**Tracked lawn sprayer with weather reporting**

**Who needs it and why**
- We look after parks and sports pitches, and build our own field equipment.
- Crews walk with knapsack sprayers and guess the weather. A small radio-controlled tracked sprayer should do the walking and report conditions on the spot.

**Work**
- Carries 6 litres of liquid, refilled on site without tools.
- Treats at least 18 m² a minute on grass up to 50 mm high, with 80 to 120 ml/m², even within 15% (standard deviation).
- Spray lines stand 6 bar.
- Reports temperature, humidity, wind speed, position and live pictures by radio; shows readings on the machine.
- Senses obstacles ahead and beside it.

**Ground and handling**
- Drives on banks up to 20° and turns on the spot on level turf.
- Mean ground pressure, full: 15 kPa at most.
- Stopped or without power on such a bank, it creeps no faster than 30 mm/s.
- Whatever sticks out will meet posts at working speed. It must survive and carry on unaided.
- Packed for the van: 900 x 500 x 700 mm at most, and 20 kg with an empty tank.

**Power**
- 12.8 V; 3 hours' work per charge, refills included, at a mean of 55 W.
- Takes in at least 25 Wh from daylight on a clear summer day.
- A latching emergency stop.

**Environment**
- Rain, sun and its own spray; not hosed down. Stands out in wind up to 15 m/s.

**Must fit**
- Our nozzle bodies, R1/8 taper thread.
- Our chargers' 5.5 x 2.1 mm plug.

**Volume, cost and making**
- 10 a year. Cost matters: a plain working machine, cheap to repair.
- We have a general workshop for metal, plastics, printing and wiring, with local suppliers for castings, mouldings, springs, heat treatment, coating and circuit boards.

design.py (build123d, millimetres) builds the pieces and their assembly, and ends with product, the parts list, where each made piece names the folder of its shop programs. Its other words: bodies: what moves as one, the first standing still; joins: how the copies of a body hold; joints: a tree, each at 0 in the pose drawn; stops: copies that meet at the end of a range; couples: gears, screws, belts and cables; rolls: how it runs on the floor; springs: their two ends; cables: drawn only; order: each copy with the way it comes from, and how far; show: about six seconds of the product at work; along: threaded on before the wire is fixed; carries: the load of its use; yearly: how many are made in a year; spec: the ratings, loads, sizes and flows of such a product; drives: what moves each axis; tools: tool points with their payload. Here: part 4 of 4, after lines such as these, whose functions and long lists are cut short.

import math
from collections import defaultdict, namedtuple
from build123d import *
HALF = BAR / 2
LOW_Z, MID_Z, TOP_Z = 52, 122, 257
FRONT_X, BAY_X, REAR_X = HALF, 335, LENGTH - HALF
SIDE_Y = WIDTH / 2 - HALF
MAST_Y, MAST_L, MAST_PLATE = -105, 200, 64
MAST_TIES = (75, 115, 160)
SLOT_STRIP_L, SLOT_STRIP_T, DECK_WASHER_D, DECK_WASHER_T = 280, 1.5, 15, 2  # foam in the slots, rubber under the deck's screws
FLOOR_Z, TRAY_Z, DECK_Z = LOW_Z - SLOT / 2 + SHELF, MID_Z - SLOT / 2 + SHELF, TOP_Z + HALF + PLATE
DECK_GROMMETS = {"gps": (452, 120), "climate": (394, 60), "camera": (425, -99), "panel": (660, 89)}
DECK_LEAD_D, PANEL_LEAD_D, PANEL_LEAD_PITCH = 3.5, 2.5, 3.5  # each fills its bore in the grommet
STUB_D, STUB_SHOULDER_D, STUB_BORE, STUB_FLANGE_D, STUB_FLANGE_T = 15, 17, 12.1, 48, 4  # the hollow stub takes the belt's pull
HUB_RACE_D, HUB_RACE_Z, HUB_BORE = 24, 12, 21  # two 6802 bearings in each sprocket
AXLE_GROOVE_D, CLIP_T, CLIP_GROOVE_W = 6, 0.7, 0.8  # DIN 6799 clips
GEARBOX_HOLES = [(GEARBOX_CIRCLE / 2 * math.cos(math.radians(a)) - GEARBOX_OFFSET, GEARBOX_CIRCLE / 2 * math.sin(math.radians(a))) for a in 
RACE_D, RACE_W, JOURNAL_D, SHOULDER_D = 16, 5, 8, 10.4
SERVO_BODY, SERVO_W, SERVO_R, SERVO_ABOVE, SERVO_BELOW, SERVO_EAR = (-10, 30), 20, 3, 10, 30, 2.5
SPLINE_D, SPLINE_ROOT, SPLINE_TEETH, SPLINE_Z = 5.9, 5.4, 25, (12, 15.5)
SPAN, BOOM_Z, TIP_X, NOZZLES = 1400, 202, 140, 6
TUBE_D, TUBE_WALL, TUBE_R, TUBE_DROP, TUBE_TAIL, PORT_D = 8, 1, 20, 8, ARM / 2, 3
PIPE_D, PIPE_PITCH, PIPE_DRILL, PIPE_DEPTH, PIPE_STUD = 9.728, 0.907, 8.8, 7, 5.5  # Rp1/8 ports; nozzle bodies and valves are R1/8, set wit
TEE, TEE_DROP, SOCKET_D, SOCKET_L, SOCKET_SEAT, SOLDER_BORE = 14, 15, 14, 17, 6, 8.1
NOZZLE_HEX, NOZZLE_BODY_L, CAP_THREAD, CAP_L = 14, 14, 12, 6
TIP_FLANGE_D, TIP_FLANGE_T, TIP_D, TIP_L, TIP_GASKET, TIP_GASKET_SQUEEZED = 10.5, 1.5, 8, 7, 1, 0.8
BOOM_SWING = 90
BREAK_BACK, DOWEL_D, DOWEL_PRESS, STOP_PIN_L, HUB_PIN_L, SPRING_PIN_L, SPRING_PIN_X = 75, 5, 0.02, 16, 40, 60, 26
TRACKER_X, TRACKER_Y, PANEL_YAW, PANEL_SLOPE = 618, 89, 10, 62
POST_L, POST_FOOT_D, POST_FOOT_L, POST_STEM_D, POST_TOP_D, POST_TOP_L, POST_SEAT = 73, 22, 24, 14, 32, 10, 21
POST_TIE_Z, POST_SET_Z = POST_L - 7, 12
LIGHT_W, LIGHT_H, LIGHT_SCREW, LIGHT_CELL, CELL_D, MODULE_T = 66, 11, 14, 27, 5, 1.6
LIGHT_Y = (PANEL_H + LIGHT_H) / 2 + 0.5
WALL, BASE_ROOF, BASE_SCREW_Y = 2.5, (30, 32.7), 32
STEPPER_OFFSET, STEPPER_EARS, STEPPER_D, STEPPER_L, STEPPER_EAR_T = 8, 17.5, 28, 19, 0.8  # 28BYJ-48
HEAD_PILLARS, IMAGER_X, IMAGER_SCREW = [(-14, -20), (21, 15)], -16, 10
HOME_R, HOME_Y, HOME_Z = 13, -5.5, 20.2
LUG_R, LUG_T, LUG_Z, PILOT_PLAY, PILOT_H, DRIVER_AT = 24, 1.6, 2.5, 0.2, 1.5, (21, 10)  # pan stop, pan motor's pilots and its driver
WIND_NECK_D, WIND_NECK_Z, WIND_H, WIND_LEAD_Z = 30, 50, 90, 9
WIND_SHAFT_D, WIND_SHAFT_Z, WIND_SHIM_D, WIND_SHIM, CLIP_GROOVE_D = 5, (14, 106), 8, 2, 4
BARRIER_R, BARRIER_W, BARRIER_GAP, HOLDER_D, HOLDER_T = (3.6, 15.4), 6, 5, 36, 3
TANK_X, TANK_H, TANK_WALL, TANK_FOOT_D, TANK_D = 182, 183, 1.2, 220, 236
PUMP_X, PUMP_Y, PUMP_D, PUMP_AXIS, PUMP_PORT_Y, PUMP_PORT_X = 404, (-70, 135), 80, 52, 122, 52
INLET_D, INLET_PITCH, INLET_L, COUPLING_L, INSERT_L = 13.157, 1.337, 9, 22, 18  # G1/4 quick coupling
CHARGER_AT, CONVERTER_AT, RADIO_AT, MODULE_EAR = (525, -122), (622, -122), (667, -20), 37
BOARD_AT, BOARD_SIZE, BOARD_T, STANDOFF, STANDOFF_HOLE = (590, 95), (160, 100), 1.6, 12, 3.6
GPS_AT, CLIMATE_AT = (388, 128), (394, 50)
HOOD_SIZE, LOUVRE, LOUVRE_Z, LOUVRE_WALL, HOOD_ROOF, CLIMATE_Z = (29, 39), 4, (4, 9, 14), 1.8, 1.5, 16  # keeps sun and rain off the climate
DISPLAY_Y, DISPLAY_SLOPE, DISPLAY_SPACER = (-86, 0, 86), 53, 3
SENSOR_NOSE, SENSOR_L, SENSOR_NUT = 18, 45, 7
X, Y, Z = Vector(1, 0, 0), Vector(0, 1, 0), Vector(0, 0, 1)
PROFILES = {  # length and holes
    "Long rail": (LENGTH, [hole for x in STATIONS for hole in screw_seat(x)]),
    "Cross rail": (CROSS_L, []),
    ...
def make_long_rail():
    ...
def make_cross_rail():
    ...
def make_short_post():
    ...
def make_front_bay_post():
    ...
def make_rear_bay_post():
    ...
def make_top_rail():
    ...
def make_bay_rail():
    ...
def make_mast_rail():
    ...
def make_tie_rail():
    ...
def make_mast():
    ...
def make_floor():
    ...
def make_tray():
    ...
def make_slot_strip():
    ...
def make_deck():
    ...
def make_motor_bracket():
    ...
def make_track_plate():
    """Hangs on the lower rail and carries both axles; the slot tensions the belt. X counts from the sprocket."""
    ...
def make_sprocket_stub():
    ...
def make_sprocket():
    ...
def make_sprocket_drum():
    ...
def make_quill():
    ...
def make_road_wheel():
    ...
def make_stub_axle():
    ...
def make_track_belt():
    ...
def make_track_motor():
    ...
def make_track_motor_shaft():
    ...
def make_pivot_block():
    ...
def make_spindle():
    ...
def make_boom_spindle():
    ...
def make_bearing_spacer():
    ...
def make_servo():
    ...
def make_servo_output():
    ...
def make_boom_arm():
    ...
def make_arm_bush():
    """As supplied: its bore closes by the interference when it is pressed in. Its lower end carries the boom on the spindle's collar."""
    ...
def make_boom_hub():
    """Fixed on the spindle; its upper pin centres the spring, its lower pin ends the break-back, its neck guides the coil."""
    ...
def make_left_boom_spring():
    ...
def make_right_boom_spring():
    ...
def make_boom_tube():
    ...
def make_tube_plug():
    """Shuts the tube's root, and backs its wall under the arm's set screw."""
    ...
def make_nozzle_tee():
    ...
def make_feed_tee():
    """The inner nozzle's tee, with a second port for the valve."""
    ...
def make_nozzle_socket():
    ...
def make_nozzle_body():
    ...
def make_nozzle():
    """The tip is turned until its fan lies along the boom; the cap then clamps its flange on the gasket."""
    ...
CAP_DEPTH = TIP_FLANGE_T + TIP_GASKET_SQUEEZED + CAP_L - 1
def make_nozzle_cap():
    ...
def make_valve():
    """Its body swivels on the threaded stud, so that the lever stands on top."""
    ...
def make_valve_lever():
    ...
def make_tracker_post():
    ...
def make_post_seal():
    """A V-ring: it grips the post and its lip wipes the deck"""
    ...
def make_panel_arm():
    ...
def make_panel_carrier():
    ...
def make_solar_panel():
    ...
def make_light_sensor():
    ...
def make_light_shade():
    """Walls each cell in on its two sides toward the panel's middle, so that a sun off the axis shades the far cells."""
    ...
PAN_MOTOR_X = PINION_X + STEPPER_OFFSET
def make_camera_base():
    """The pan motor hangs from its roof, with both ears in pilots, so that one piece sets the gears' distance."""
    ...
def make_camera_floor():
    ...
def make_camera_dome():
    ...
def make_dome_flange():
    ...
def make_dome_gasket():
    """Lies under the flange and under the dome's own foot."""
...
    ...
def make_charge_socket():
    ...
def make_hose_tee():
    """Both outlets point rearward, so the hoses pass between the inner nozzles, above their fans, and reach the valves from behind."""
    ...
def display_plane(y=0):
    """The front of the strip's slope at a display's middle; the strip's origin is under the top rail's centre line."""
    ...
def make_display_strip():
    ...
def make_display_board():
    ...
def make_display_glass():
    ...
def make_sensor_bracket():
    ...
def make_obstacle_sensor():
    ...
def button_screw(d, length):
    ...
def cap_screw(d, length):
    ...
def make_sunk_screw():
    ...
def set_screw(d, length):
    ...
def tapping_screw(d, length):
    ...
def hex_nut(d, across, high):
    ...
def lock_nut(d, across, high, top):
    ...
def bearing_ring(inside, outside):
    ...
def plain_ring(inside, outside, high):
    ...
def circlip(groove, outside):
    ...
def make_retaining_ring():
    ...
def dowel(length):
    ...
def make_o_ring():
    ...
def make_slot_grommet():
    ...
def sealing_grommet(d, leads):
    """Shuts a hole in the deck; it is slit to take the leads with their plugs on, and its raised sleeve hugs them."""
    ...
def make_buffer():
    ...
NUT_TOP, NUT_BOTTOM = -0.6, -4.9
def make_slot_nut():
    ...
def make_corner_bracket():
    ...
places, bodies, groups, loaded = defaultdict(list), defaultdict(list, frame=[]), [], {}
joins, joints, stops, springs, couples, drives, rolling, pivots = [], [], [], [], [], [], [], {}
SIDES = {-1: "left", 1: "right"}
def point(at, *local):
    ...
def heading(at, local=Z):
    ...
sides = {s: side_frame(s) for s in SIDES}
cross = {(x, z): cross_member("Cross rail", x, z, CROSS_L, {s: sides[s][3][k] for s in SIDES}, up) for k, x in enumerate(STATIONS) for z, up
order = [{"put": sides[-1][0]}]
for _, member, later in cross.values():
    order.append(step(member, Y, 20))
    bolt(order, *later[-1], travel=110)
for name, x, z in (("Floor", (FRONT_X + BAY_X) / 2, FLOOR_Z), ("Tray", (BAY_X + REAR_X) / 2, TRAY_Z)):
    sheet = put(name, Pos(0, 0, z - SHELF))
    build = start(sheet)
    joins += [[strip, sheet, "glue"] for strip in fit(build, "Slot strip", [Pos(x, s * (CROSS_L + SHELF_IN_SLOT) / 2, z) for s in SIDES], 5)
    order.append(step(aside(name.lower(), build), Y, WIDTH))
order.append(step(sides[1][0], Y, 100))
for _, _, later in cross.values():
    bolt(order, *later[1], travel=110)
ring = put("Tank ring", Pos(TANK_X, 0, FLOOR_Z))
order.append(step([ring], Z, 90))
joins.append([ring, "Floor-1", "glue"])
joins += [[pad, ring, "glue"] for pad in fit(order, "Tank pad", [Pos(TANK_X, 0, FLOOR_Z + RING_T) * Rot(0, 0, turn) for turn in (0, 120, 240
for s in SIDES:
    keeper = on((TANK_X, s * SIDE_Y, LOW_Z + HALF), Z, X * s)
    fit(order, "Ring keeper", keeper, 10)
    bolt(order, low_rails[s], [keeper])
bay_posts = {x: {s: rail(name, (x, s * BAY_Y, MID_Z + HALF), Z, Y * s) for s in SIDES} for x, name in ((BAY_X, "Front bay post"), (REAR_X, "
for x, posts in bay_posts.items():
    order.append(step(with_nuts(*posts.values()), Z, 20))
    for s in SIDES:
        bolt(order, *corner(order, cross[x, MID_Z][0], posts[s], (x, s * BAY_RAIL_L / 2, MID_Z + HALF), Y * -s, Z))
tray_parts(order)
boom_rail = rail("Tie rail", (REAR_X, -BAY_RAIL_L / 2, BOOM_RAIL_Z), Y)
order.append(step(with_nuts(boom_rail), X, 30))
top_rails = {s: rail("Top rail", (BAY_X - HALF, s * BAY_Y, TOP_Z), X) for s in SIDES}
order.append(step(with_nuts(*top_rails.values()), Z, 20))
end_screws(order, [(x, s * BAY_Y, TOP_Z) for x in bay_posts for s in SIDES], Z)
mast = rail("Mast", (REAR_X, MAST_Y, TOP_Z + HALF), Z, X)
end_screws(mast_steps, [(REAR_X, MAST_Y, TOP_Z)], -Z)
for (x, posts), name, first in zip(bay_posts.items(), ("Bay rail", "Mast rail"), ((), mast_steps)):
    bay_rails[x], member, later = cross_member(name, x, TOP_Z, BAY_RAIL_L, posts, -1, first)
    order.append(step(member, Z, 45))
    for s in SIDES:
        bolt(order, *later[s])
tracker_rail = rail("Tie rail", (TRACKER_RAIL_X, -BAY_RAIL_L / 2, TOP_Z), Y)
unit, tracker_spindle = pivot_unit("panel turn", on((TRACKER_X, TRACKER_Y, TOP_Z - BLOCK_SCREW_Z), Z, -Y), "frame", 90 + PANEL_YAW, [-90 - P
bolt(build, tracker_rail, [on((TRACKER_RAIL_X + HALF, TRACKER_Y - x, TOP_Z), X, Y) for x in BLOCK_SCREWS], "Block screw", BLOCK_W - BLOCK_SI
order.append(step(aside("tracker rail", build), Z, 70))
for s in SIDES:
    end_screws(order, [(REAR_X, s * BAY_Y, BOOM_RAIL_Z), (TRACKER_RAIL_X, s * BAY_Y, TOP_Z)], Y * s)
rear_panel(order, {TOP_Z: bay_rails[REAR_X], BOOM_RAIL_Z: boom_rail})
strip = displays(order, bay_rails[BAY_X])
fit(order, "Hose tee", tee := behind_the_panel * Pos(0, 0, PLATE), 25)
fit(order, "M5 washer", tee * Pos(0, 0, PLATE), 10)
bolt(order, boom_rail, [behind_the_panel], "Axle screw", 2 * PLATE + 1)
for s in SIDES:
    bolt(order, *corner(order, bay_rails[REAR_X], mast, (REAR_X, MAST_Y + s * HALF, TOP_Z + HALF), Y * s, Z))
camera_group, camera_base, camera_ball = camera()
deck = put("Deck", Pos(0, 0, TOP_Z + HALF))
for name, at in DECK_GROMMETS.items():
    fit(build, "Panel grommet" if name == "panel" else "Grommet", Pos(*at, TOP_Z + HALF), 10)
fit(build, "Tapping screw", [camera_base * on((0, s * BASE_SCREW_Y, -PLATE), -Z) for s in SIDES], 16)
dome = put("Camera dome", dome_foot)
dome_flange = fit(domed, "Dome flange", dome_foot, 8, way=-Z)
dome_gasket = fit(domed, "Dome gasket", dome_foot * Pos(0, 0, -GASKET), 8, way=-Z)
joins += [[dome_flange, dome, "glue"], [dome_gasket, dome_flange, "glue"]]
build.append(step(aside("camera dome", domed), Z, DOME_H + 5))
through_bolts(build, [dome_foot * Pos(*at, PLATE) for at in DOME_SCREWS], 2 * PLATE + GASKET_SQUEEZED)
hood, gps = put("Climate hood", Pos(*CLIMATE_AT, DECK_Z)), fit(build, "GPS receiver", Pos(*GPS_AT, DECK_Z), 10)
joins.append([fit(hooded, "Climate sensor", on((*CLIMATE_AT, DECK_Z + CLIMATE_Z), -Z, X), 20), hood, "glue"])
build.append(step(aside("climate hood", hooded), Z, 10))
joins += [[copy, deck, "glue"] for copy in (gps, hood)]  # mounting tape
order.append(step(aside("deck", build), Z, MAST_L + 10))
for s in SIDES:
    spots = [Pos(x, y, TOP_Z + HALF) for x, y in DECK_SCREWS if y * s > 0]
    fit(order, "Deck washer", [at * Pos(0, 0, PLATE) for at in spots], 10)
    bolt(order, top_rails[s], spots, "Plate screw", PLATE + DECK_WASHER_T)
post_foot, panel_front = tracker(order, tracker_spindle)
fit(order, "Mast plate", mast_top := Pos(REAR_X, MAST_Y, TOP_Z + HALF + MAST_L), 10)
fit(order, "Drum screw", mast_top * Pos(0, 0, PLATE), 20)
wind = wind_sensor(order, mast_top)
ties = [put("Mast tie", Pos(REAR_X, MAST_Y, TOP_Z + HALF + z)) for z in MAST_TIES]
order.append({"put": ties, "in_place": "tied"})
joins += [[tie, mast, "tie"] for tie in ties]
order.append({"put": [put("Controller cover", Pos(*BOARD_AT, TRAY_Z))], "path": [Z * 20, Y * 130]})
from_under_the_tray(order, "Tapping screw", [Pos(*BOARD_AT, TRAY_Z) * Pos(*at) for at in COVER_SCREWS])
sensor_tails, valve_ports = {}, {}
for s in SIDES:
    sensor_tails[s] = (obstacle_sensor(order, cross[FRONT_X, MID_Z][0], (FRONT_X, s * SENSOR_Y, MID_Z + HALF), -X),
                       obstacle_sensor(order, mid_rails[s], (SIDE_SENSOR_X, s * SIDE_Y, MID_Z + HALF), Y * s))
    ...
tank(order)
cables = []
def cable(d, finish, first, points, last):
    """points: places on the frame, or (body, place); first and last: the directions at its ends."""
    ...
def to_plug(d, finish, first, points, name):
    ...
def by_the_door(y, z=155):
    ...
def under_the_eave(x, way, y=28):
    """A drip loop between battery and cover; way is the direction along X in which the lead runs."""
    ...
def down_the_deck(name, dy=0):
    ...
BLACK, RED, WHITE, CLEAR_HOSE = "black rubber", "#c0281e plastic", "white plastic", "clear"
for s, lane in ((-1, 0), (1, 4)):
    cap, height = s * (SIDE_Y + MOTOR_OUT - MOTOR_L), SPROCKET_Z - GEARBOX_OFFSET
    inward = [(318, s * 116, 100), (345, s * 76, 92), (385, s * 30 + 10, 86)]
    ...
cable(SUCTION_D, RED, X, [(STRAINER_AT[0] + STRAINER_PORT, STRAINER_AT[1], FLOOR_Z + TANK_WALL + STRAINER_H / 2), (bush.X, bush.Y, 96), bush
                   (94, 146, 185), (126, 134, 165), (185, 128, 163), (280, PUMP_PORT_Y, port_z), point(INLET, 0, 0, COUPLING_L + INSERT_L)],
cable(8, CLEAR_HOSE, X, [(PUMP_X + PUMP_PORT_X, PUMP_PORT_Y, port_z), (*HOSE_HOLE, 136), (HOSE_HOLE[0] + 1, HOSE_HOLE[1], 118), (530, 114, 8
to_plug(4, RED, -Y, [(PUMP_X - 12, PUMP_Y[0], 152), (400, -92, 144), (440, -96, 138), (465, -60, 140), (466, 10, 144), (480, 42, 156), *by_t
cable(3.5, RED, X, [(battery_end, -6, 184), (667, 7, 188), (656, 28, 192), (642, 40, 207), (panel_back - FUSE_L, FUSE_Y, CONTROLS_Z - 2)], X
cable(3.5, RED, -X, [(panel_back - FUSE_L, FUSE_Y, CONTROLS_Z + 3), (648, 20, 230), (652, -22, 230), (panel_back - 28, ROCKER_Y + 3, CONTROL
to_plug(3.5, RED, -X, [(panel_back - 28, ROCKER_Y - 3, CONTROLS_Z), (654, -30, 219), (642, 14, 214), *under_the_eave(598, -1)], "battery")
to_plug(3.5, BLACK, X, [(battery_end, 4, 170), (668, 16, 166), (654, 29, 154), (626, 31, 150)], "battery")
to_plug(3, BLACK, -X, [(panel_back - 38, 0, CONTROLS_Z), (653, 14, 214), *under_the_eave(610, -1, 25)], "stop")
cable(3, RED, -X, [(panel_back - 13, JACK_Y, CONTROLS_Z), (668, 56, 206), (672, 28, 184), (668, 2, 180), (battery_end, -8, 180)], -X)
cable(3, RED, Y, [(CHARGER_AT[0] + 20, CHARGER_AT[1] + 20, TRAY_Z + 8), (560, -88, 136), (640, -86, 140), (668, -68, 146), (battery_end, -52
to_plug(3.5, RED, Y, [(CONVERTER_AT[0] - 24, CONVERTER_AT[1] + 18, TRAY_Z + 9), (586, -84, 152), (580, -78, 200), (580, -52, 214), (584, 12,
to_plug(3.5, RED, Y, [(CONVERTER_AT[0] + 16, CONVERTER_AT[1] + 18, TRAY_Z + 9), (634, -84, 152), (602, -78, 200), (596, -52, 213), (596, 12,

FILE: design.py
to_plug(2.5, BLACK, Y, [(RADIO_AT[0], RADIO_AT[1] + 20, TRAY_Z + 3), (662, 20, 134), (644, 32, 150)], "radio")
to_plug(2.5, BLACK, -Y, [point(pivots["panel turn"], SERVO_BODY[1], 0, 4 - SERVO_BELOW), (612, 40, 205), *under_the_eave(644, 1, 31)], "servo 3")

# The tracker's three leads are tied to its post, and hang in a bow between there and the deck.
tilt = pivots["panel tilt"]
on_post = lambda *local: ("panel turn", point(post_foot, *local))
on_panel = lambda *local: ("panel tilt", point(panel_front, *local))
down_the_post = lambda y: [on_post(POST_TOP_D / 2 + 1.8, y, POST_L + 2), on_post(POST_TOP_D / 2 + 2.2, y, POST_TIE_Z - 3), (TRACKER_X + 46, TRACKER_Y + 20 + y, 306), *down_the_deck("panel", y)]
to_plug(PANEL_LEAD_D, BLACK, heading(tilt, X), [("panel turn", point(tilt, SERVO_BODY[1], 0, 4 - SERVO_BELOW)), on_post(21, 36, 92), on_post(20, 13, 90), *down_the_post(PANEL_LEAD_PITCH),
                                                (654, 80, 232), (624, 36, 222), *under_the_eave(648, 1, 25)], "servo 4")
cable(2, BLACK, heading(panel_front, X), [on_panel(LIGHT_W / 2, LIGHT_Y, 0.8), on_panel(48, LIGHT_Y - 1, -4), on_panel(56, 56, -7), on_panel(56, -56, -7), on_panel(48, 1 - LIGHT_Y, -4), on_panel(LIGHT_W / 2, -LIGHT_Y, 0.8)], heading(panel_front, -X))
to_plug(PANEL_LEAD_D, BLACK, heading(panel_front, -X), [on_panel(-LIGHT_W / 2, LIGHT_Y, 0.8), on_panel(-48, LIGHT_Y - 2, -6), on_panel(-64, 56, -12), on_post(12, 66, 104), on_post(26, 42, 106), on_post(25, 10, 104),
                                                        *down_the_post(-PANEL_LEAD_PITCH), (654, 74, 236), (628, 34, 226), *under_the_eave(652, 1)], "light")
cable(PANEL_LEAD_D, BLACK, heading(panel_front, -Z), [on_panel(-70, 0, -8), on_panel(-72, 0, -22), on_post(-6, 76, 88), on_post(22, 58, 96), on_post(27, 18, 98), *down_the_post(0), (652, 76, 238), (628, 28, 232), (560, -50, 222), (520, -80, 200), (508, -86, 150),
                                           (CHARGER_AT[0] - 18, CHARGER_AT[1] + 20, TRAY_Z + 8)], -Y)

in_base = lambda *local: point(camera_base, *local)
in_head = lambda *local: ("camera tilt", point(camera_ball, *local))
on_driver = lambda x, y, z: in_base(DRIVER_AT[0] + x, DRIVER_AT[1] + y, WALL + z)
to_plug(DECK_LEAD_D, WHITE, -Y, [on_driver(-1, -10, 9), in_base(17.5, -12, 14), *down_the_deck("camera"),
                                 (448, -88, 240), (520, -44, 236), (584, 0, 236), (592, 20, 218), *under_the_eave(632, 1, 25)], "camera")
in_yoke = lambda *local: ("camera pan", point(camera_ball, *local))
for x, finish in ((-0.9, RED), (0.9, BLACK)):  # up the neck: 5 V, and ground with the serial lines
    cable(1.6, finish, -X, [on_driver(-6, -7, 9.5 + x), in_base(7 + x / 2, 0, 15 + x), in_base(2 + x, -1.8, 22), in_base(x, -2.2, 30), in_yoke(x, -2.2, -38), in_yoke(x, -2.2, -29), in_yoke(3 + x, -9, -17),
                            in_head(3 + x, -10, x - 2), in_head(IMAGER_X + 5, -5, x - 1)], heading(camera_ball, -X))
for y, finish in ((0, BLACK), (2.5, RED)):  # the pan motor's four phases, and its common lead
    cable(1.6, finish, X, [in_base(PAN_MOTOR_X + 17, 3 + y, 7), on_driver(-6, y - 2, 5)], X)
cable(1, BLACK, X, [in_base(HOME_R + 2, HOME_Y, HOME_Z + 0.6), on_driver(0, -11, 17), on_driver(1, -6, 11)], -Z)
cable(1, BLACK, heading(camera_ball, Y), [in_head(0, HEAD_OPEN + 2.8, HOME_R), in_head(-3, -12, 10), in_head(IMAGER_X + 5, -8, 5)], heading(camera_ball, -X))
for z, finish in ((-1, RED), (1, BLACK)):  # the tilt motor's common lead, and its four phases
    cable(1.6, finish, heading(camera_ball, X), [in_head(STEPPER_OFFSET + 17, 7, z), in_head(33, -1, z), in_head(25, -9, z + 1), in_head(IMAGER_X + 5, -6, z + 3)], heading(camera_ball, -X))

beside_mast = [(REAR_X, MAST_Y - HALF - 2.5, TOP_Z + HALF + z) for z in (MAST_TIES[2] + 6, MAST_TIES[1], MAST_TIES[0] - 4)]
to_plug(3.5, BLACK, -Y, [point(wind, 0, -BARRIER_R[1], WIND_LEAD_Z), point(wind, 0, -29, WIND_LEAD_Z), point(wind, 0, -44, -7), point(wind, 0, -20, -30), *beside_mast, (696, -129, 312), (708, -128, 290), (709, -104, 268), (708, -92, 244),
                       (690, -92, 234), (644, -60, 230), (622, 10, 222), *under_the_eave(658, 1, 31)], "wind")
to_plug(DECK_LEAD_D, BLACK, X, [(GPS_AT[0] + 18, GPS_AT[1], DECK_Z + 4), (420, 126, 279), (440, 122, 290), *down_the_deck("gps"), (460, 114, 228), (470, 106, 176), (484, 106, 152), *by_the_door(104), (540, 112, 170)], "gps")
to_plug(DECK_LEAD_D, WHITE, -Z, [(*DECK_GROMMETS["climate"], DECK_Z + CLIMATE_Z - 8), *down_the_deck("climate")[1:], (412, 66, 238), (460, 76, 200), (480, 96, 158), *by_the_door(99), (540, 106, 172)], "climate")
behind = lambda y, u: point(strip * Location(display_plane(y)), u, 3, DISPLAY_SPACER - 9)
for a, b in zip(DISPLAY_Y, DISPLAY_Y[1:]):
    cable(2, BLACK, Y, [behind(a, -33.3), behind(b, 8.7)], Y)
to_plug(2, BLACK, Y, [behind(DISPLAY_Y[2], -33.3), (324, 128, 270), (319, 126, 256), (321, 113, 241), (338, 104, 234), (440, 108, 228), (468, 101, 184), (482, 101, 156), *by_the_door(102), (540, 109, 168)], "displays")


# ---------------------------------------------------------------- pieces

def made(material, finish, **more):
    return {"material": material, "finish": finish, **more}


def thread(male, d, pitch, a, b):
    return {"male": male, "d": d, "pitch": pitch, "from": a, "to": b}


def unit_of(name, finish, material, grams, *threads):
    return {"bought": name, "finish": finish, "material": material, "grams": grams, **({"threads": list(threads)} if threads else {})}


SILVER, BLACK_ANODISED, BLACK_PLASTIC, BLUE, GREY = "aluminium", "black anodised", "#1a1a1c plastic", "#1560b8 plastic", "#d0d0cc plastic"
SHEET, BAR_STOCK, ACETAL, STAINLESS = "aluminium 5052-H32", "aluminium 6061-T6", "acetal (POM)", "stainless steel 303"
PIPE_THREAD = lambda mouth, along=Z: thread(False, PIPE_D, PIPE_PITCH, Vector(mouth), Vector(mouth) + along * PIPE_DEPTH)
TRACK_MOTOR = "DC gear motor 37 mm, 12 V 20 W, spur gearbox 56:1, 100 rpm, 1.2 N m, with Hall encoder and suppression capacitors"
SERVO = "waterproof standard servo 6 V, steel gears 275:1, 3 N m, with potentiometer"
STEPPER = "geared stepper motor 28BYJ-48, 5 V, gearbox 64:1, 0.034 N m"
VALVE, DISPLAY = "elbow ball valve R1/8 to 8 mm push-in, 10 bar", "character display module 1602, 5 V, I2C"
COUPLING = "quick coupling with a shut-off in both halves, G1/4 with sealing ring to 10 mm push-in"
MADE = {
    **{name: made("aluminium 6063-T6", SILVER) for name in PROFILES},
    **{name: made("acrylic", BLUE) for name in ("Floor", "Tray", "Deck", "Tank ring", "Dome flange")},
    **{name: made(SHEET, SILVER) for name in ("Track plate", "Ring keeper", "Sensor bracket", "Display strip", "Rear panel", "Mast plate", "Panel carrier")},
    **{name: made(BAR_STOCK, SILVER) for name in ("Pivot block", "Bearing spacer", "Boom arm", "Boom hub", "Panel arm", "Tracker post")},
    **{name: made(BAR_STOCK, BLACK_ANODISED) for name in ("Sprocket", "Sprocket drum", "Sprocket stub", "Rotor hub")},
    **{name: made(STAINLESS, "stainless steel") for name in ("Stub axle", "Quill", "Spindle", "Boom spindle")},
    "Wind shaft": made("stainless steel 420", "stainless steel"),
    **{name: made("stainless spring steel 301", "stainless steel") for name in ("Cup arm", "Left boom spring", "Right boom spring")},
    **{name: made("foam", "black foam") for name in ("Battery pad", "Pump pad", "Tank pad", "Lid gasket", "Dome gasket")},
    **{name: made(ACETAL, BLACK_PLASTIC) for name in ("Road wheel", "Wind housing")},
    **{name: made("resin", "white paint") for name in ("Camera base", "Drive yoke", "Idler yoke", "Camera head", "Head lid", "Climate hood")},  # the paint keeps the sun off the resin
    **{name: made("ASA", WHITE) for name in ("Camera floor", "Pan spindle", "Pan pinion", "Light shade")},
    **{name: made("ASA", BLACK_PLASTIC) for name in ("Wind cup", "Shutter", "Barrier holder", "Controller cover")},
    "Camera face": made("ASA", BLACK_PLASTIC),
    "Motor bracket": made(SHEET, BLACK_ANODISED),
    "Battery strap": made(SHEET, BLACK_ANODISED),
    "Pump strap": made(SHEET, "white paint"),
    "Boom tube": made("stainless steel 304", "stainless steel"),
    "Nozzle tee": made("brass C360", "nickel", threads=[PIPE_THREAD(-Z * TEE_DROP)]),
    "Feed tee": made("brass C360", "nickel", threads=[PIPE_THREAD(-Z * TEE_DROP), PIPE_THREAD(Y * TEE_DROP, -Y)]),
    "Tube plug": made("brass C360", "brass"),
    "Nozzle socket": made("brass C360", "nickel", threads=[PIPE_THREAD((0, 0, 0))]),
    "Tank lid": made("HDPE", "#10d040 plastic"),
    "Vent cap": made("HDPE", "#f0dc30 plastic"),
    "Hose bush": made("HDPE", WHITE),
    "Lid handle": made("PETG", WHITE),
    "Controller board": made("FR4", "green plastic"),
}
BOUGHT = {  # set screws, plain nuts and screws in tapped metal are set with medium thread lock, none of them on acrylic
    **{name: {"bought": size, **({"finish": "stainless steel"} if size.startswith(("ISO", "TAPPING")) else {})} for name, size in {
        "End screw": "ISO4762 M5x25", "Block screw": "ISO4762 M5x30", "Post screw": "ISO4762 M5x35", "Spindle screw": "ISO4762 M3x40", "Hub screw": "ISO4762 M3x50",
        "Long M3 screw": "ISO7380 M3x12", "Sprocket screw": "ISO7380 M2.5x12", "Short tapping screw": "TAPPING 2.9x9.5", "M3 washer": "ISO7089 M3", "Stop pin": "ISO2338 5x16", "Hub pin": "ISO2338 5x40", "Spring pin": "ISO2338 5x60",
        "Slot screw": "ISO7380 M5x8", "Drum screw": "ISO7380 M5x16", "M4 screw": "ISO7380 M4x16", "Plate screw": "ISO7380 M5x10", "Axle screw": "ISO7380 M5x12", "M3 screw": "ISO7380 M3x8", "Short M3 screw": "ISO7380 M3x6",
        "Board screw": "ISO7380 M2.5x8", "Sunk screw": "ISO10642 M3x8", "Set screw": "ISO4026 M4x6", "Small set screw": "ISO4026 M3x6", "Tapping screw": "TAPPING 2.9x13", "Small tapping screw": "TAPPING 2.2x6.5",
        "Long tapping screw": "TAPPING 2.2x13", "M3 nut": "ISO4032 M3", "M4 nut": "ISO10511 M4", "M4 washer": "ISO7089 M4", "M5 washer": "ISO7089 M5", "Axle clip": "DIN6799 6", "Circlip": "DIN6799 4", "Magnet": "MAGNET 3x1", "Boom buffer": "FOOT 12x5",
        "Charge socket": "JACK 5.5x2.1"}.items()},
    **{f"{kind} bearing {ring} ring": unit_of(f"sealed ball bearing {size}-2RS", "steel", "steel", grams)
       for kind, size, weights in (("Wheel", 688, (1.2, 2.8)), ("Sprocket", 6802, (2.6, 4.4)), ("Pivot", 688, (1.2, 2.8))) for ring, grams in zip(("inner", "outer"), weights)},
    **{f"Wind bearing {ring} ring": {"bought": "BEARING 625"} for ring in ("inner", "outer")},
    "Arm bush": unit_of("self-lubricating polymer plain bush 8 x 10 x 16", "#e6d690 plastic", "acetal", 0.7),
    "O-ring": {"bought": "ORING 21x2", "material": "rubber EPDM"},
    "Retaining ring": {**unit_of("retaining ring DIN 471 15 x 1", "stainless steel", "stainless steel", 0.7), "flexible": True},
    "Deck washer": unit_of("sealing washer 5.3 x 15, stainless with a bonded EPDM face", "stainless steel", "stainless steel", 1.4),
    "Display spacer": unit_of("nylon spacer 2.7 x 5 x 3", WHITE, "PA6", 0.05),
    "Slot strip": unit_of("self-adhesive foam tape 5 x 1.5", "black foam", "foam", 0.3),
    "Strap liner": unit_of("self-adhesive EPDM strip 18 x 2", BLACK, "rubber EPDM", 5),
    "Post seal": unit_of("V-ring seal VA-22", BLACK, "rubber NBR", 2),
    "Slot nut": unit_of("T-slot nut M5 for slot 6, with a spring ball and a nylon thread lock patch", "zinc steel", "steel", 2, thread(False, 5, 0.8, [0, 0, NUT_TOP], [0, 0, NUT_BOTTOM])),
    "Corner bracket": unit_of("cast corner bracket 20 x 20 for slot 6", SILVER, "aluminium", 6),
    "Track belt": unit_of("corded rubber track belt 34 wide, 55 drive lugs at 12 mm pitch", "#262628 rubber", "rubber", 135),
    "Track motor": unit_of(TRACK_MOTOR, "#303034 paint", "steel", 330, *(thread(False, 3, 0.5, [x, y, 0], [x, y, -7]) for x, y in GEARBOX_HOLES)),
    "Track motor shaft": unit_of(TRACK_MOTOR, "steel", "steel", 7),
    "Servo": unit_of(SERVO, BLACK_PLASTIC, "PA6", 62),
    "Servo output": unit_of(SERVO, "steel", "steel", 2, thread(False, 3, 0.5, [0, 0, SPLINE_Z[1]], [0, 0, SPLINE_Z[1] - 7])),
    "Stepper": unit_of(STEPPER, "zinc steel", "steel", 33),
    "Stepper shaft": unit_of(STEPPER, "brass", "brass", 2),
    "Nozzle": unit_of("wide-angle flat fan tip, 140 degrees, 0.35 l/min at 4 bar", "brass", "brass", 3),
    "Nozzle body": unit_of("anti-drip nozzle body R1/8 with a 0.7 bar check valve", GREY, "acetal", 4,
                           thread(True, PIPE_D, PIPE_PITCH, [0, 0, 0], [0, 0, PIPE_STUD]), thread(True, CAP_THREAD, 1.5, [0, 0, CAP_L - NOZZLE_BODY_L], [0, 0, -NOZZLE_BODY_L])),
    "Nozzle gasket": unit_of("nozzle gasket 10.5 x 4.5 x 1", BLACK, "rubber EPDM", 0.1),
    "Nozzle cap": unit_of("nozzle cap nut M12 x 1.5", GREY, "acetal", 1.5, thread(False, CAP_THREAD, 1.5, [0, 0, CAP_DEPTH], [0, 0, TIP_FLANGE_T])),
    "Valve": unit_of(VALVE, WHITE, "acetal", 22, thread(True, PIPE_D, PIPE_PITCH, [0, 0, 0], [-PIPE_STUD, 0, 0])),
    "Valve lever": unit_of(VALVE, "#a01820 plastic", "acetal", 8),
    "Coupling body": unit_of(COUPLING, WHITE, "acetal", 10, thread(True, INLET_D, INLET_PITCH, [0, 0, 0], [0, 0, -INLET_L])),
    "Coupling insert": unit_of(COUPLING, WHITE, "acetal", 5),
    "Hose tee": unit_of("push-in branch elbow 8 mm with fixing lug", WHITE, "acetal", 16),
    "Tank": unit_of("clear PET jar 6 l with a 120-400 screw neck", "clear", "PET", 350),
    "Strainer": unit_of("weighted suction strainer with a 10 mm push-in port", WHITE, "acetal", 25),
    "Pump": unit_of("diaphragm pump 12 V 42 W, 2.5 l/min, inlet G1/4, outlet 8 mm push-in, with a bypass valve set to 4 bar, a 6 bar pressure switch and suppression", BLACK_PLASTIC, "steel", 900,
                    thread(False, INLET_D, INLET_PITCH, [-PUMP_PORT_X, PUMP_PORT_Y, PUMP_AXIS - 6], [INLET_L + 1 - PUMP_PORT_X, PUMP_PORT_Y, PUMP_AXIS - 6])),
    "Battery": unit_of("LiFePO4 battery 12.8 V 15 Ah with protection board, thermistor and a protected 5 A charge port", BLACK_PLASTIC, "ABS", 1600),
    "Solar panel": unit_of("solar panel 18 V 5 W, 300 x 150", "#55555a plastic", "PET", 190),
    "Light sensor": unit_of("twin photoresistor sensor module 3.3 V", "#f0dcd8 plastic", "FR4", 4),
    "Solar charger": unit_of("potted solar charger module 18 V to 14.4 V, 1 A", "#14366e plastic", "ABS", 55),
    "Servo converter": unit_of("potted step-down converter module 12 V to 6 V, 8 A", "#14366e plastic", "aluminium", 65),
    "Radio": unit_of("433 MHz radio module 5 V with stub antenna", BLACK_PLASTIC, "ABS", 14),
    "GPS receiver": unit_of("GPS receiver 5 V with patch antenna, in a sealed housing", "#dfe4ea plastic", "ABS", 17),
    "Climate sensor": unit_of("temperature and humidity sensor DHT22, 3.3 V", WHITE, "ABS", 3),
    "Camera module": unit_of("Wi-Fi camera module 5 V 2 W, M12 lens, with a stepper driver", "#0c0c10 plastic", "FR4", 12),
    "Camera dome": unit_of("clear acrylic display dome 100 x 125, wall 3, open below", "clear", "acrylic", 133),
    "Pan driver": unit_of("stepper driver module 5 V with a serial input and four sockets", "green plastic", "FR4", 4),
    "Home switch": unit_of("Hall home switch module 5 V", BLACK_PLASTIC, "FR4", 0.3),
    "Light barrier": unit_of("slotted optical sensor 5 V, gap 5 mm", BLACK_PLASTIC, "PC", 1),
    "Display board": unit_of(DISPLAY, "#3c8a50 plastic", "FR4", 15),
    "Display glass": unit_of(DISPLAY, "#34343c plastic", "glass", 22),
    "Obstacle sensor": unit_of("infrared obstacle sensor E18-D80NK, 5 V", "#f8b020 plastic", "ABS", 22, thread(True, 18, 1, [0, 0, SENSOR_NOSE - SENSOR_L], [0, 0, SENSOR_NOSE])),
    "Sensor nut": unit_of("plastic sensor nut M18 x 1", BLACK_PLASTIC, "PA6", 2, thread(False, 18, 1, [0, 0, 0], [0, 0, SENSOR_NUT])),
    "Main switch": unit_of("snap-in rocker switch 30 x 22, 12 V 25 A", BLACK_PLASTIC, "PA6", 18),
    "Stop button": unit_of("latching emergency stop button 22 mm, one opening contact, 3 A", RED, "PA6", 35, thread(True, 22, 1, [0, 0, 0], [0, 0, -16])),
    "Stop button nut": unit_of("panel nut M22 x 1", BLACK_PLASTIC, "PA6", 2, thread(False, 22, 1, [0, 0, 0], [0, 0, 4])),
    "Fuse holder": unit_of("panel fuse holder 30 A with a 20 A fuse 6.3 x 32", BLACK_PLASTIC, "PA6", 8, thread(True, 12, 1, [0, 0, 0], [0, 0, -11])),
    "Fuse holder nut": unit_of("panel nut M12 x 1", BLACK_PLASTIC, "PA6", 1, thread(False, 12, 1, [0, 0, 0], [0, 0, 3])),
    "Socket nut": unit_of("panel nut M8 x 1", "zinc steel", "steel", 1, thread(False, 8, 1, [0, 0, 0], [0, 0, 2])),
    "Standoff": unit_of("nylon standoff M3 x 12, tapped through", WHITE, "PA6", 0.3, thread(False, 3, 0.5, [0, 0, 0], [0, 0, STANDOFF])),
    "Rotor shim": unit_of("spacer ring 5 x 8 x 2", "brass", "brass", 0.5),
    "Mast tie": unit_of("cable tie 4 x 150", WHITE, "PA6", 0.6),
    "Rail tie": unit_of("cable tie 4 x 150", WHITE, "PA6", 0.6),
    "Post tie": unit_of("cable tie 4 x 150", WHITE, "PA6", 0.6),
    "Grommet": unit_of("slit sealing grommet for a 16 mm hole in 3 mm sheet, one lead of 3.5", BLACK, "rubber EPDM", 1.5),
    "Panel grommet": unit_of("slit sealing grommet for a 16 mm hole in 3 mm sheet, three leads of 2.5", BLACK, "rubber EPDM", 1.5),
    "Slot grommet": unit_of("rubber edge grommet for 5 mm sheet", BLACK, "rubber EPDM", 4),
    "Housing tie": unit_of("cable tie 4.5 x 200", WHITE, "PA6", 1),
}


def copies(name, piece):
    return [at * piece for at in places[name]]


if __name__ == "__main__":
    assembly = Compound(children=[
        *copies("Long rail", make_long_rail()),  # Long rail
        *copies("Cross rail", make_cross_rail()),  # Cross rail
        *copies("Short post", make_short_post()),  # Short post
        *copies("Front bay post", make_front_bay_post()),  # Front bay post
        *copies("Rear bay post", make_rear_bay_post()),  # Rear bay post
        *copies("Top rail", make_top_rail()),  # Top rail
        *copies("Bay rail", make_bay_rail()),  # Bay rail
        *copies("Mast rail", make_mast_rail()),  # Mast rail
        *copies("Tie rail", make_tie_rail()),  # Tie rail
        *copies("Track plate", make_track_plate()),  # Track plate
        *copies("Mast", make_mast()),  # Mast
        *copies("Floor", make_floor()),  # Floor
        *copies("Tray", make_tray()),  # Tray
        *copies("Deck", make_deck()),  # Deck
        *copies("Tank ring", make_tank_ring()),  # Tank ring
        *copies("Ring keeper", make_ring_keeper()),  # Ring keeper
        *copies("Sensor bracket", make_sensor_bracket()),  # Sensor bracket
        *copies("Display strip", make_display_strip()),  # Display strip
        *copies("Rear panel", make_rear_panel()),  # Rear panel
        *copies("Mast plate", make_mast_plate()),  # Mast plate
        *copies("Panel carrier", make_panel_carrier()),  # Panel carrier
        *copies("Pivot block", make_pivot_block()),  # Pivot block
        *copies("Bearing spacer", make_bearing_spacer()),  # Bearing spacer
        *copies("Boom arm", make_boom_arm()),  # Boom arm
        *copies("Boom hub", make_boom_hub()),  # Boom hub
        *copies("Left boom spring", make_left_boom_spring()),  # Left boom spring
        *copies("Right boom spring", make_right_boom_spring()),  # Right boom spring
        *copies("Panel arm", make_panel_arm()),  # Panel arm
        *copies("Tracker post", make_tracker_post()),  # Tracker post
        *copies("Sprocket", make_sprocket()),  # Sprocket
        *copies("Sprocket drum", make_sprocket_drum()),  # Sprocket drum
        *copies("Sprocket stub", make_sprocket_stub()),  # Sprocket stub
        *copies("Quill", make_quill()),  # Quill
        *copies("Stub axle", make_stub_axle()),  # Stub axle
        *copies("Spindle", make_spindle()),  # Spindle
        *copies("Boom spindle", make_boom_spindle()),  # Boom spindle
        *copies("Wind shaft", make_wind_shaft()),  # Wind shaft
        *copies("Cup arm", make_cup_arm()),  # Cup arm
        *copies("Road wheel", make_road_wheel()),  # Road wheel
        *copies("Wind housing", make_wind_housing()),  # Wind housing
        *copies("Rotor hub", make_rotor_hub()),  # Rotor hub
        *copies("Camera base", make_camera_base()),  # Camera base
        *copies("Camera floor", make_camera_floor()),  # Camera floor
        *copies("Drive yoke", make_drive_yoke()),  # Drive yoke
        *copies("Idler yoke", make_idler_yoke()),  # Idler yoke
        *copies("Camera head", make_camera_head()),  # Camera head
        *copies("Head lid", make_head_lid()),  # Head lid
        *copies("Pan spindle", make_pan_spindle()),  # Pan spindle
        *copies("Pan pinion", make_pan_pinion()),  # Pan pinion
        *copies("Wind cup", make_wind_cup()),  # Wind cup
        *copies("Shutter", make_shutter()),  # Shutter
        *copies("Barrier holder", make_barrier_holder()),  # Barrier holder
        *copies("Light shade", make_light_shade()),  # Light shade
        *copies("Climate hood", make_climate_hood()),  # Climate hood
        *copies("Controller cover", make_controller_cover()),  # Controller cover
        *copies("Camera face", make_camera_face()),  # Camera face
        *copies("Camera dome", make_camera_dome()),  # Camera dome
        *copies("Dome flange", make_dome_flange()),  # Dome flange
        *copies("Dome gasket", make_dome_gasket()),  # Dome gasket
        *copies("Motor bracket", make_motor_bracket()),  # Motor bracket
        *copies("Battery strap", make_battery_strap()),  # Battery strap
        *copies("Battery pad", make_battery_pad()),  # Battery pad
        *copies("Pump pad", make_pump_pad()),  # Pump pad
        *copies("Tank pad", make_tank_pad()),  # Tank pad
        *copies("Pump strap", make_pump_strap()),  # Pump strap
        *copies("Boom tube", make_boom_tube()),  # Boom tube
        *copies("Nozzle tee", make_nozzle_tee()),  # Nozzle tee
        *copies("Feed tee", make_feed_tee()),  # Feed tee
        *copies("Tube plug", make_tube_plug()),  # Tube plug
        *copies("Nozzle socket", make_nozzle_socket()),  # Nozzle socket
        *copies("Tank lid", make_tank_lid()),  # Tank lid
        *copies("Vent cap", make_vent_cap()),  # Vent cap
        *copies("Hose bush", make_hose_bush()),  # Hose bush
        *copies("Lid handle", make_lid_handle()),  # Lid handle
        *copies("Lid gasket", make_lid_gasket()),  # Lid gasket
        *copies("Controller board", make_controller_board()),  # Controller board
        *copies("End screw", cap_screw(5, 25)),  # End screw
        *copies("Axle clip", circlip(AXLE_GROOVE_D, 12)),  # Axle clip
        *copies("Rotor shim", plain_ring(5.1, WIND_SHIM_D, WIND_SHIM)),  # Rotor shim
        *copies("Block screw", cap_screw(5, 30)),  # Block screw
        *copies("Post screw", cap_screw(5, 35)),  # Post screw
        *copies("Axle screw", button_screw(5, 12)),  # Axle screw
        *copies("Spindle screw", cap_screw(3, 40)),  # Spindle screw
        *copies("Hub screw", cap_screw(3, 50)),  # Hub screw
        *copies("Long M3 screw", button_screw(3, 12)),  # Long M3 screw
        *copies("Sprocket screw", button_screw(2.5, 12)),  # Sprocket screw
        *copies("Slot screw", button_screw(5, 8)),  # Slot screw
        *copies("Drum screw", button_screw(5, 16)),  # Drum screw
        *copies("M4 screw", button_screw(4, 16)),  # M4 screw
        *copies("Plate screw", button_screw(5, 10)),  # Plate screw
        *copies("M3 screw", button_screw(3, 8)),  # M3 screw
        *copies("Short M3 screw", button_screw(3, 6)),  # Short M3 screw
        *copies("Board screw", button_screw(2.5, 8)),  # Board screw
        *copies("Sunk screw", make_sunk_screw()),  # Sunk screw
        *copies("Set screw", set_screw(4, 6)),  # Set screw
        *copies("Small set screw", set_screw(3, 6)),  # Small set screw
        *copies("Tapping screw", tapping_screw(2.9, 13)),  # Tapping screw
        *copies("Short tapping screw", tapping_screw(2.9, 9.5)),  # Short tapping screw
        *copies("Small tapping screw", tapping_screw(2.2, 6.5)),  # Small tapping screw
        *copies("Long tapping screw", tapping_screw(2.2, 13)),  # Long tapping screw
        *copies("M3 nut", hex_nut(3, 5.5, 2.4)),  # M3 nut
        *copies("M4 nut", lock_nut(4, 7, 3.2, 5)),  # M4 nut
        *copies("M5 washer", plain_ring(5.3, 10, 1)),  # M5 washer
        *copies("M4 washer", plain_ring(4.3, 9, 0.8)),  # M4 washer
        *copies("M3 washer", plain_ring(3.2, 7, 0.5)),  # M3 washer
        *copies("Deck washer", plain_ring(5.3, DECK_WASHER_D, DECK_WASHER_T)),  # Deck washer
        *copies("Display spacer", plain_ring(2.7, 5, DISPLAY_SPACER)),  # Display spacer
        *copies("Stop pin", dowel(STOP_PIN_L)),  # Stop pin
        *copies("Hub pin", dowel(HUB_PIN_L)),  # Hub pin
        *copies("Spring pin", dowel(SPRING_PIN_L)),  # Spring pin
        *copies("Retaining ring", make_retaining_ring()),  # Retaining ring
        *copies("O-ring", make_o_ring()),  # O-ring
        *copies("Post seal", make_post_seal()),  # Post seal
        *copies("Slot strip", make_slot_strip()),  # Slot strip
        *copies("Strap liner", make_strap_liner()),  # Strap liner
        *copies("Circlip", circlip(CLIP_GROOVE_D, 9)),  # Circlip
        *copies("Magnet", make_magnet()),  # Magnet
        *copies("Boom buffer", make_buffer()),  # Boom buffer
        *copies("Main switch", make_main_switch()),  # Main switch
        *copies("Charge socket", make_charge_socket()),  # Charge socket
        *copies("Arm bush", make_arm_bush()),  # Arm bush
        *copies("Wheel bearing inner ring", bearing_ring(JOURNAL_D, 10.6)),  # Wheel bearing inner ring
        *copies("Wheel bearing outer ring", bearing_ring(10.7, RACE_D)),  # Wheel bearing outer ring
        *copies("Sprocket bearing inner ring", bearing_ring(STUB_D, 17.9)),  # Sprocket bearing inner ring
        *copies("Sprocket bearing outer ring", bearing_ring(18, HUB_RACE_D)),  # Sprocket bearing outer ring
        *copies("Pivot bearing inner ring", bearing_ring(JOURNAL_D, 10.6)),  # Pivot bearing inner ring
        *copies("Pivot bearing outer ring", bearing_ring(10.7, RACE_D)),  # Pivot bearing outer ring
        *copies("Wind bearing inner ring", bearing_ring(WIND_SHAFT_D, 8.5)),  # Wind bearing inner ring
        *copies("Wind bearing outer ring", bearing_ring(8.6, RACE_D)),  # Wind bearing outer ring
        *copies("Slot nut", make_slot_nut()),  # Slot nut
        *copies("Corner bracket", make_corner_bracket()),  # Corner bracket
        *copies("Track belt", make_track_belt()),  # Track belt
        *copies("Track motor", make_track_motor()),  # Track motor
        *copies("Track motor shaft", make_track_motor_shaft()),  # Track motor shaft
        *copies("Servo", make_servo()),  # Servo
        *copies("Servo output", make_servo_output()),  # Servo output
        *copies("Stepper", make_stepper()),  # Stepper
        *copies("Stepper shaft", make_stepper_shaft()),  # Stepper shaft
        *copies("Nozzle", make_nozzle()),  # Nozzle
        *copies("Nozzle body", make_nozzle_body()),  # Nozzle body
        *copies("Nozzle gasket", plain_ring(4.5, TIP_FLANGE_D, TIP_GASKET)),  # Nozzle gasket

        *copies("Nozzle cap", make_nozzle_cap()),  # Nozzle cap
        *copies("Valve", make_valve()),  # Valve
        *copies("Valve lever", make_valve_lever()),  # Valve lever
        *copies("Coupling body", make_coupling_body()),  # Coupling body
        *copies("Coupling insert", make_coupling_insert()),  # Coupling insert
        *copies("Hose tee", make_hose_tee()),  # Hose tee
        *copies("Tank", make_tank()),  # Tank
        *copies("Strainer", make_strainer()),  # Strainer
        *copies("Pump", make_pump()),  # Pump
        *copies("Battery", make_battery()),  # Battery
        *copies("Solar panel", make_solar_panel()),  # Solar panel
        *copies("Light sensor", make_light_sensor()),  # Light sensor
        *copies("Solar charger", make_solar_charger()),  # Solar charger
        *copies("Servo converter", make_servo_converter()),  # Servo converter
        *copies("Radio", make_radio()),  # Radio
        *copies("GPS receiver", make_gps()),  # GPS receiver
        *copies("Climate sensor", make_climate_sensor()),  # Climate sensor
        *copies("Camera module", make_camera_module()),  # Camera module
        *copies("Pan driver", make_pan_driver()),  # Pan driver
        *copies("Home switch", make_home_switch()),  # Home switch
        *copies("Light barrier", make_light_barrier()),  # Light barrier
        *copies("Display board", make_display_board()),  # Display board
        *copies("Display glass", make_display_glass()),  # Display glass
        *copies("Obstacle sensor", make_obstacle_sensor()),  # Obstacle sensor
        *copies("Sensor nut", hex_nut(18, 23, SENSOR_NUT)),  # Sensor nut
        *copies("Stop button", make_stop_button()),  # Stop button
        *copies("Stop button nut", hex_nut(22, 26, 4)),  # Stop button nut
        *copies("Fuse holder", make_fuse_holder()),  # Fuse holder
        *copies("Fuse holder nut", hex_nut(12, 15, 3)),  # Fuse holder nut
        *copies("Socket nut", hex_nut(8, 11, 2)),  # Socket nut
        *copies("Standoff", make_standoff()),  # Standoff
        *copies("Mast tie", make_mast_tie()),  # Mast tie
        *copies("Rail tie", make_rail_tie()),  # Rail tie
        *copies("Post tie", slot_tie(POST_TOP_D, 3.2)),  # Post tie
        *copies("Grommet", sealing_grommet(DECK_LEAD_D, 1)),  # Grommet
        *copies("Panel grommet", sealing_grommet(PANEL_LEAD_D, 3)),  # Panel grommet
        *copies("Slot grommet", make_slot_grommet()),  # Slot grommet
        *copies("Housing tie", make_housing_tie()),  # Housing tie
    ])

product = {
    "name": "Tracked lawn sprayer and environmental monitoring robot",
    "yearly": 10,
    "pieces": {**{name: {"folder": name.lower().replace(" ", "_"), **piece} for name, piece in MADE.items()}, **BOUGHT},
    "bodies": dict(bodies),
    "joins": joins,
    "joints": joints,
    "stops": stops,
    "springs": springs,
    "couples": couples,
    "drives": drives,
    "rolls": {"along": [-1, 0, 0], "wheels": rolling, "driven_by": rolling[0][0]},  # the wheels run on the belts; all four tracks drive, and steer by their difference
    "tools": [{"on": "Tank-1", "at": [TANK_X, 0, FLOOR_Z + 75], "payload_kg": 6}]
    + [{"on": f"Nozzle socket-{k}", "at": at.position, "payload_kg": 0.02} for k, at in enumerate(places["Nozzle socket"], 1)],  # the liquid in the tank and in each boom
    "carries": [{"on": ["Tank-1"], "newtons": 60}],
    "cables": cables,
    "order": groups + order,
    "show": [
        {"move": {"left boom": BOOM_SWING, "right boom": -BOOM_SWING, "camera pan": 50, "wind rotor": 360}, "seconds": 1.5},
        {"move": {**{drive["joint"]: 750 for drive in drives if "sprocket" in drive["joint"]}, "panel turn": -55, "panel tilt": -35, "camera pan": -60, "camera tilt": 30, "wind rotor": 1080}, "seconds": 3},
        {"move": {"left boom": 0, "right boom": 0, "panel turn": 0, "panel tilt": 0, "camera pan": 0, "camera tilt": 0, "wind rotor": 1440}, "seconds": 1.5},
    ],
    "spec": {
        "size": [800, 450, 600],
        "grams": 14000,
        "volts": 12.8, "watts": 55, "run_hours": 3, "use": "outdoor",  # the mean of a shift with its refills; about 110 W while it sprays
        "loads": [{"in": "Tank-1", "bar": 0.05}, {"in": "Tank lid-1", "bar": 0.05}],  # the tank is vented and feeds the pump's suction side
        "flows": [{"of": "water", "bar": 6, "in": valve_ports[s] + Z * 3, "out": [TIP_X, s * SIDE_Y, BOOM_Z - TUBE_R - TUBE_DROP - SOCKET_L + 3],
                   "open": {f"{side} valve": 0}, "shut": {f"{side} valve": s * 90}, "bore": 3} for s, side in SIDES.items()],  # from each valve on; the way from the tank is hose
    },
}
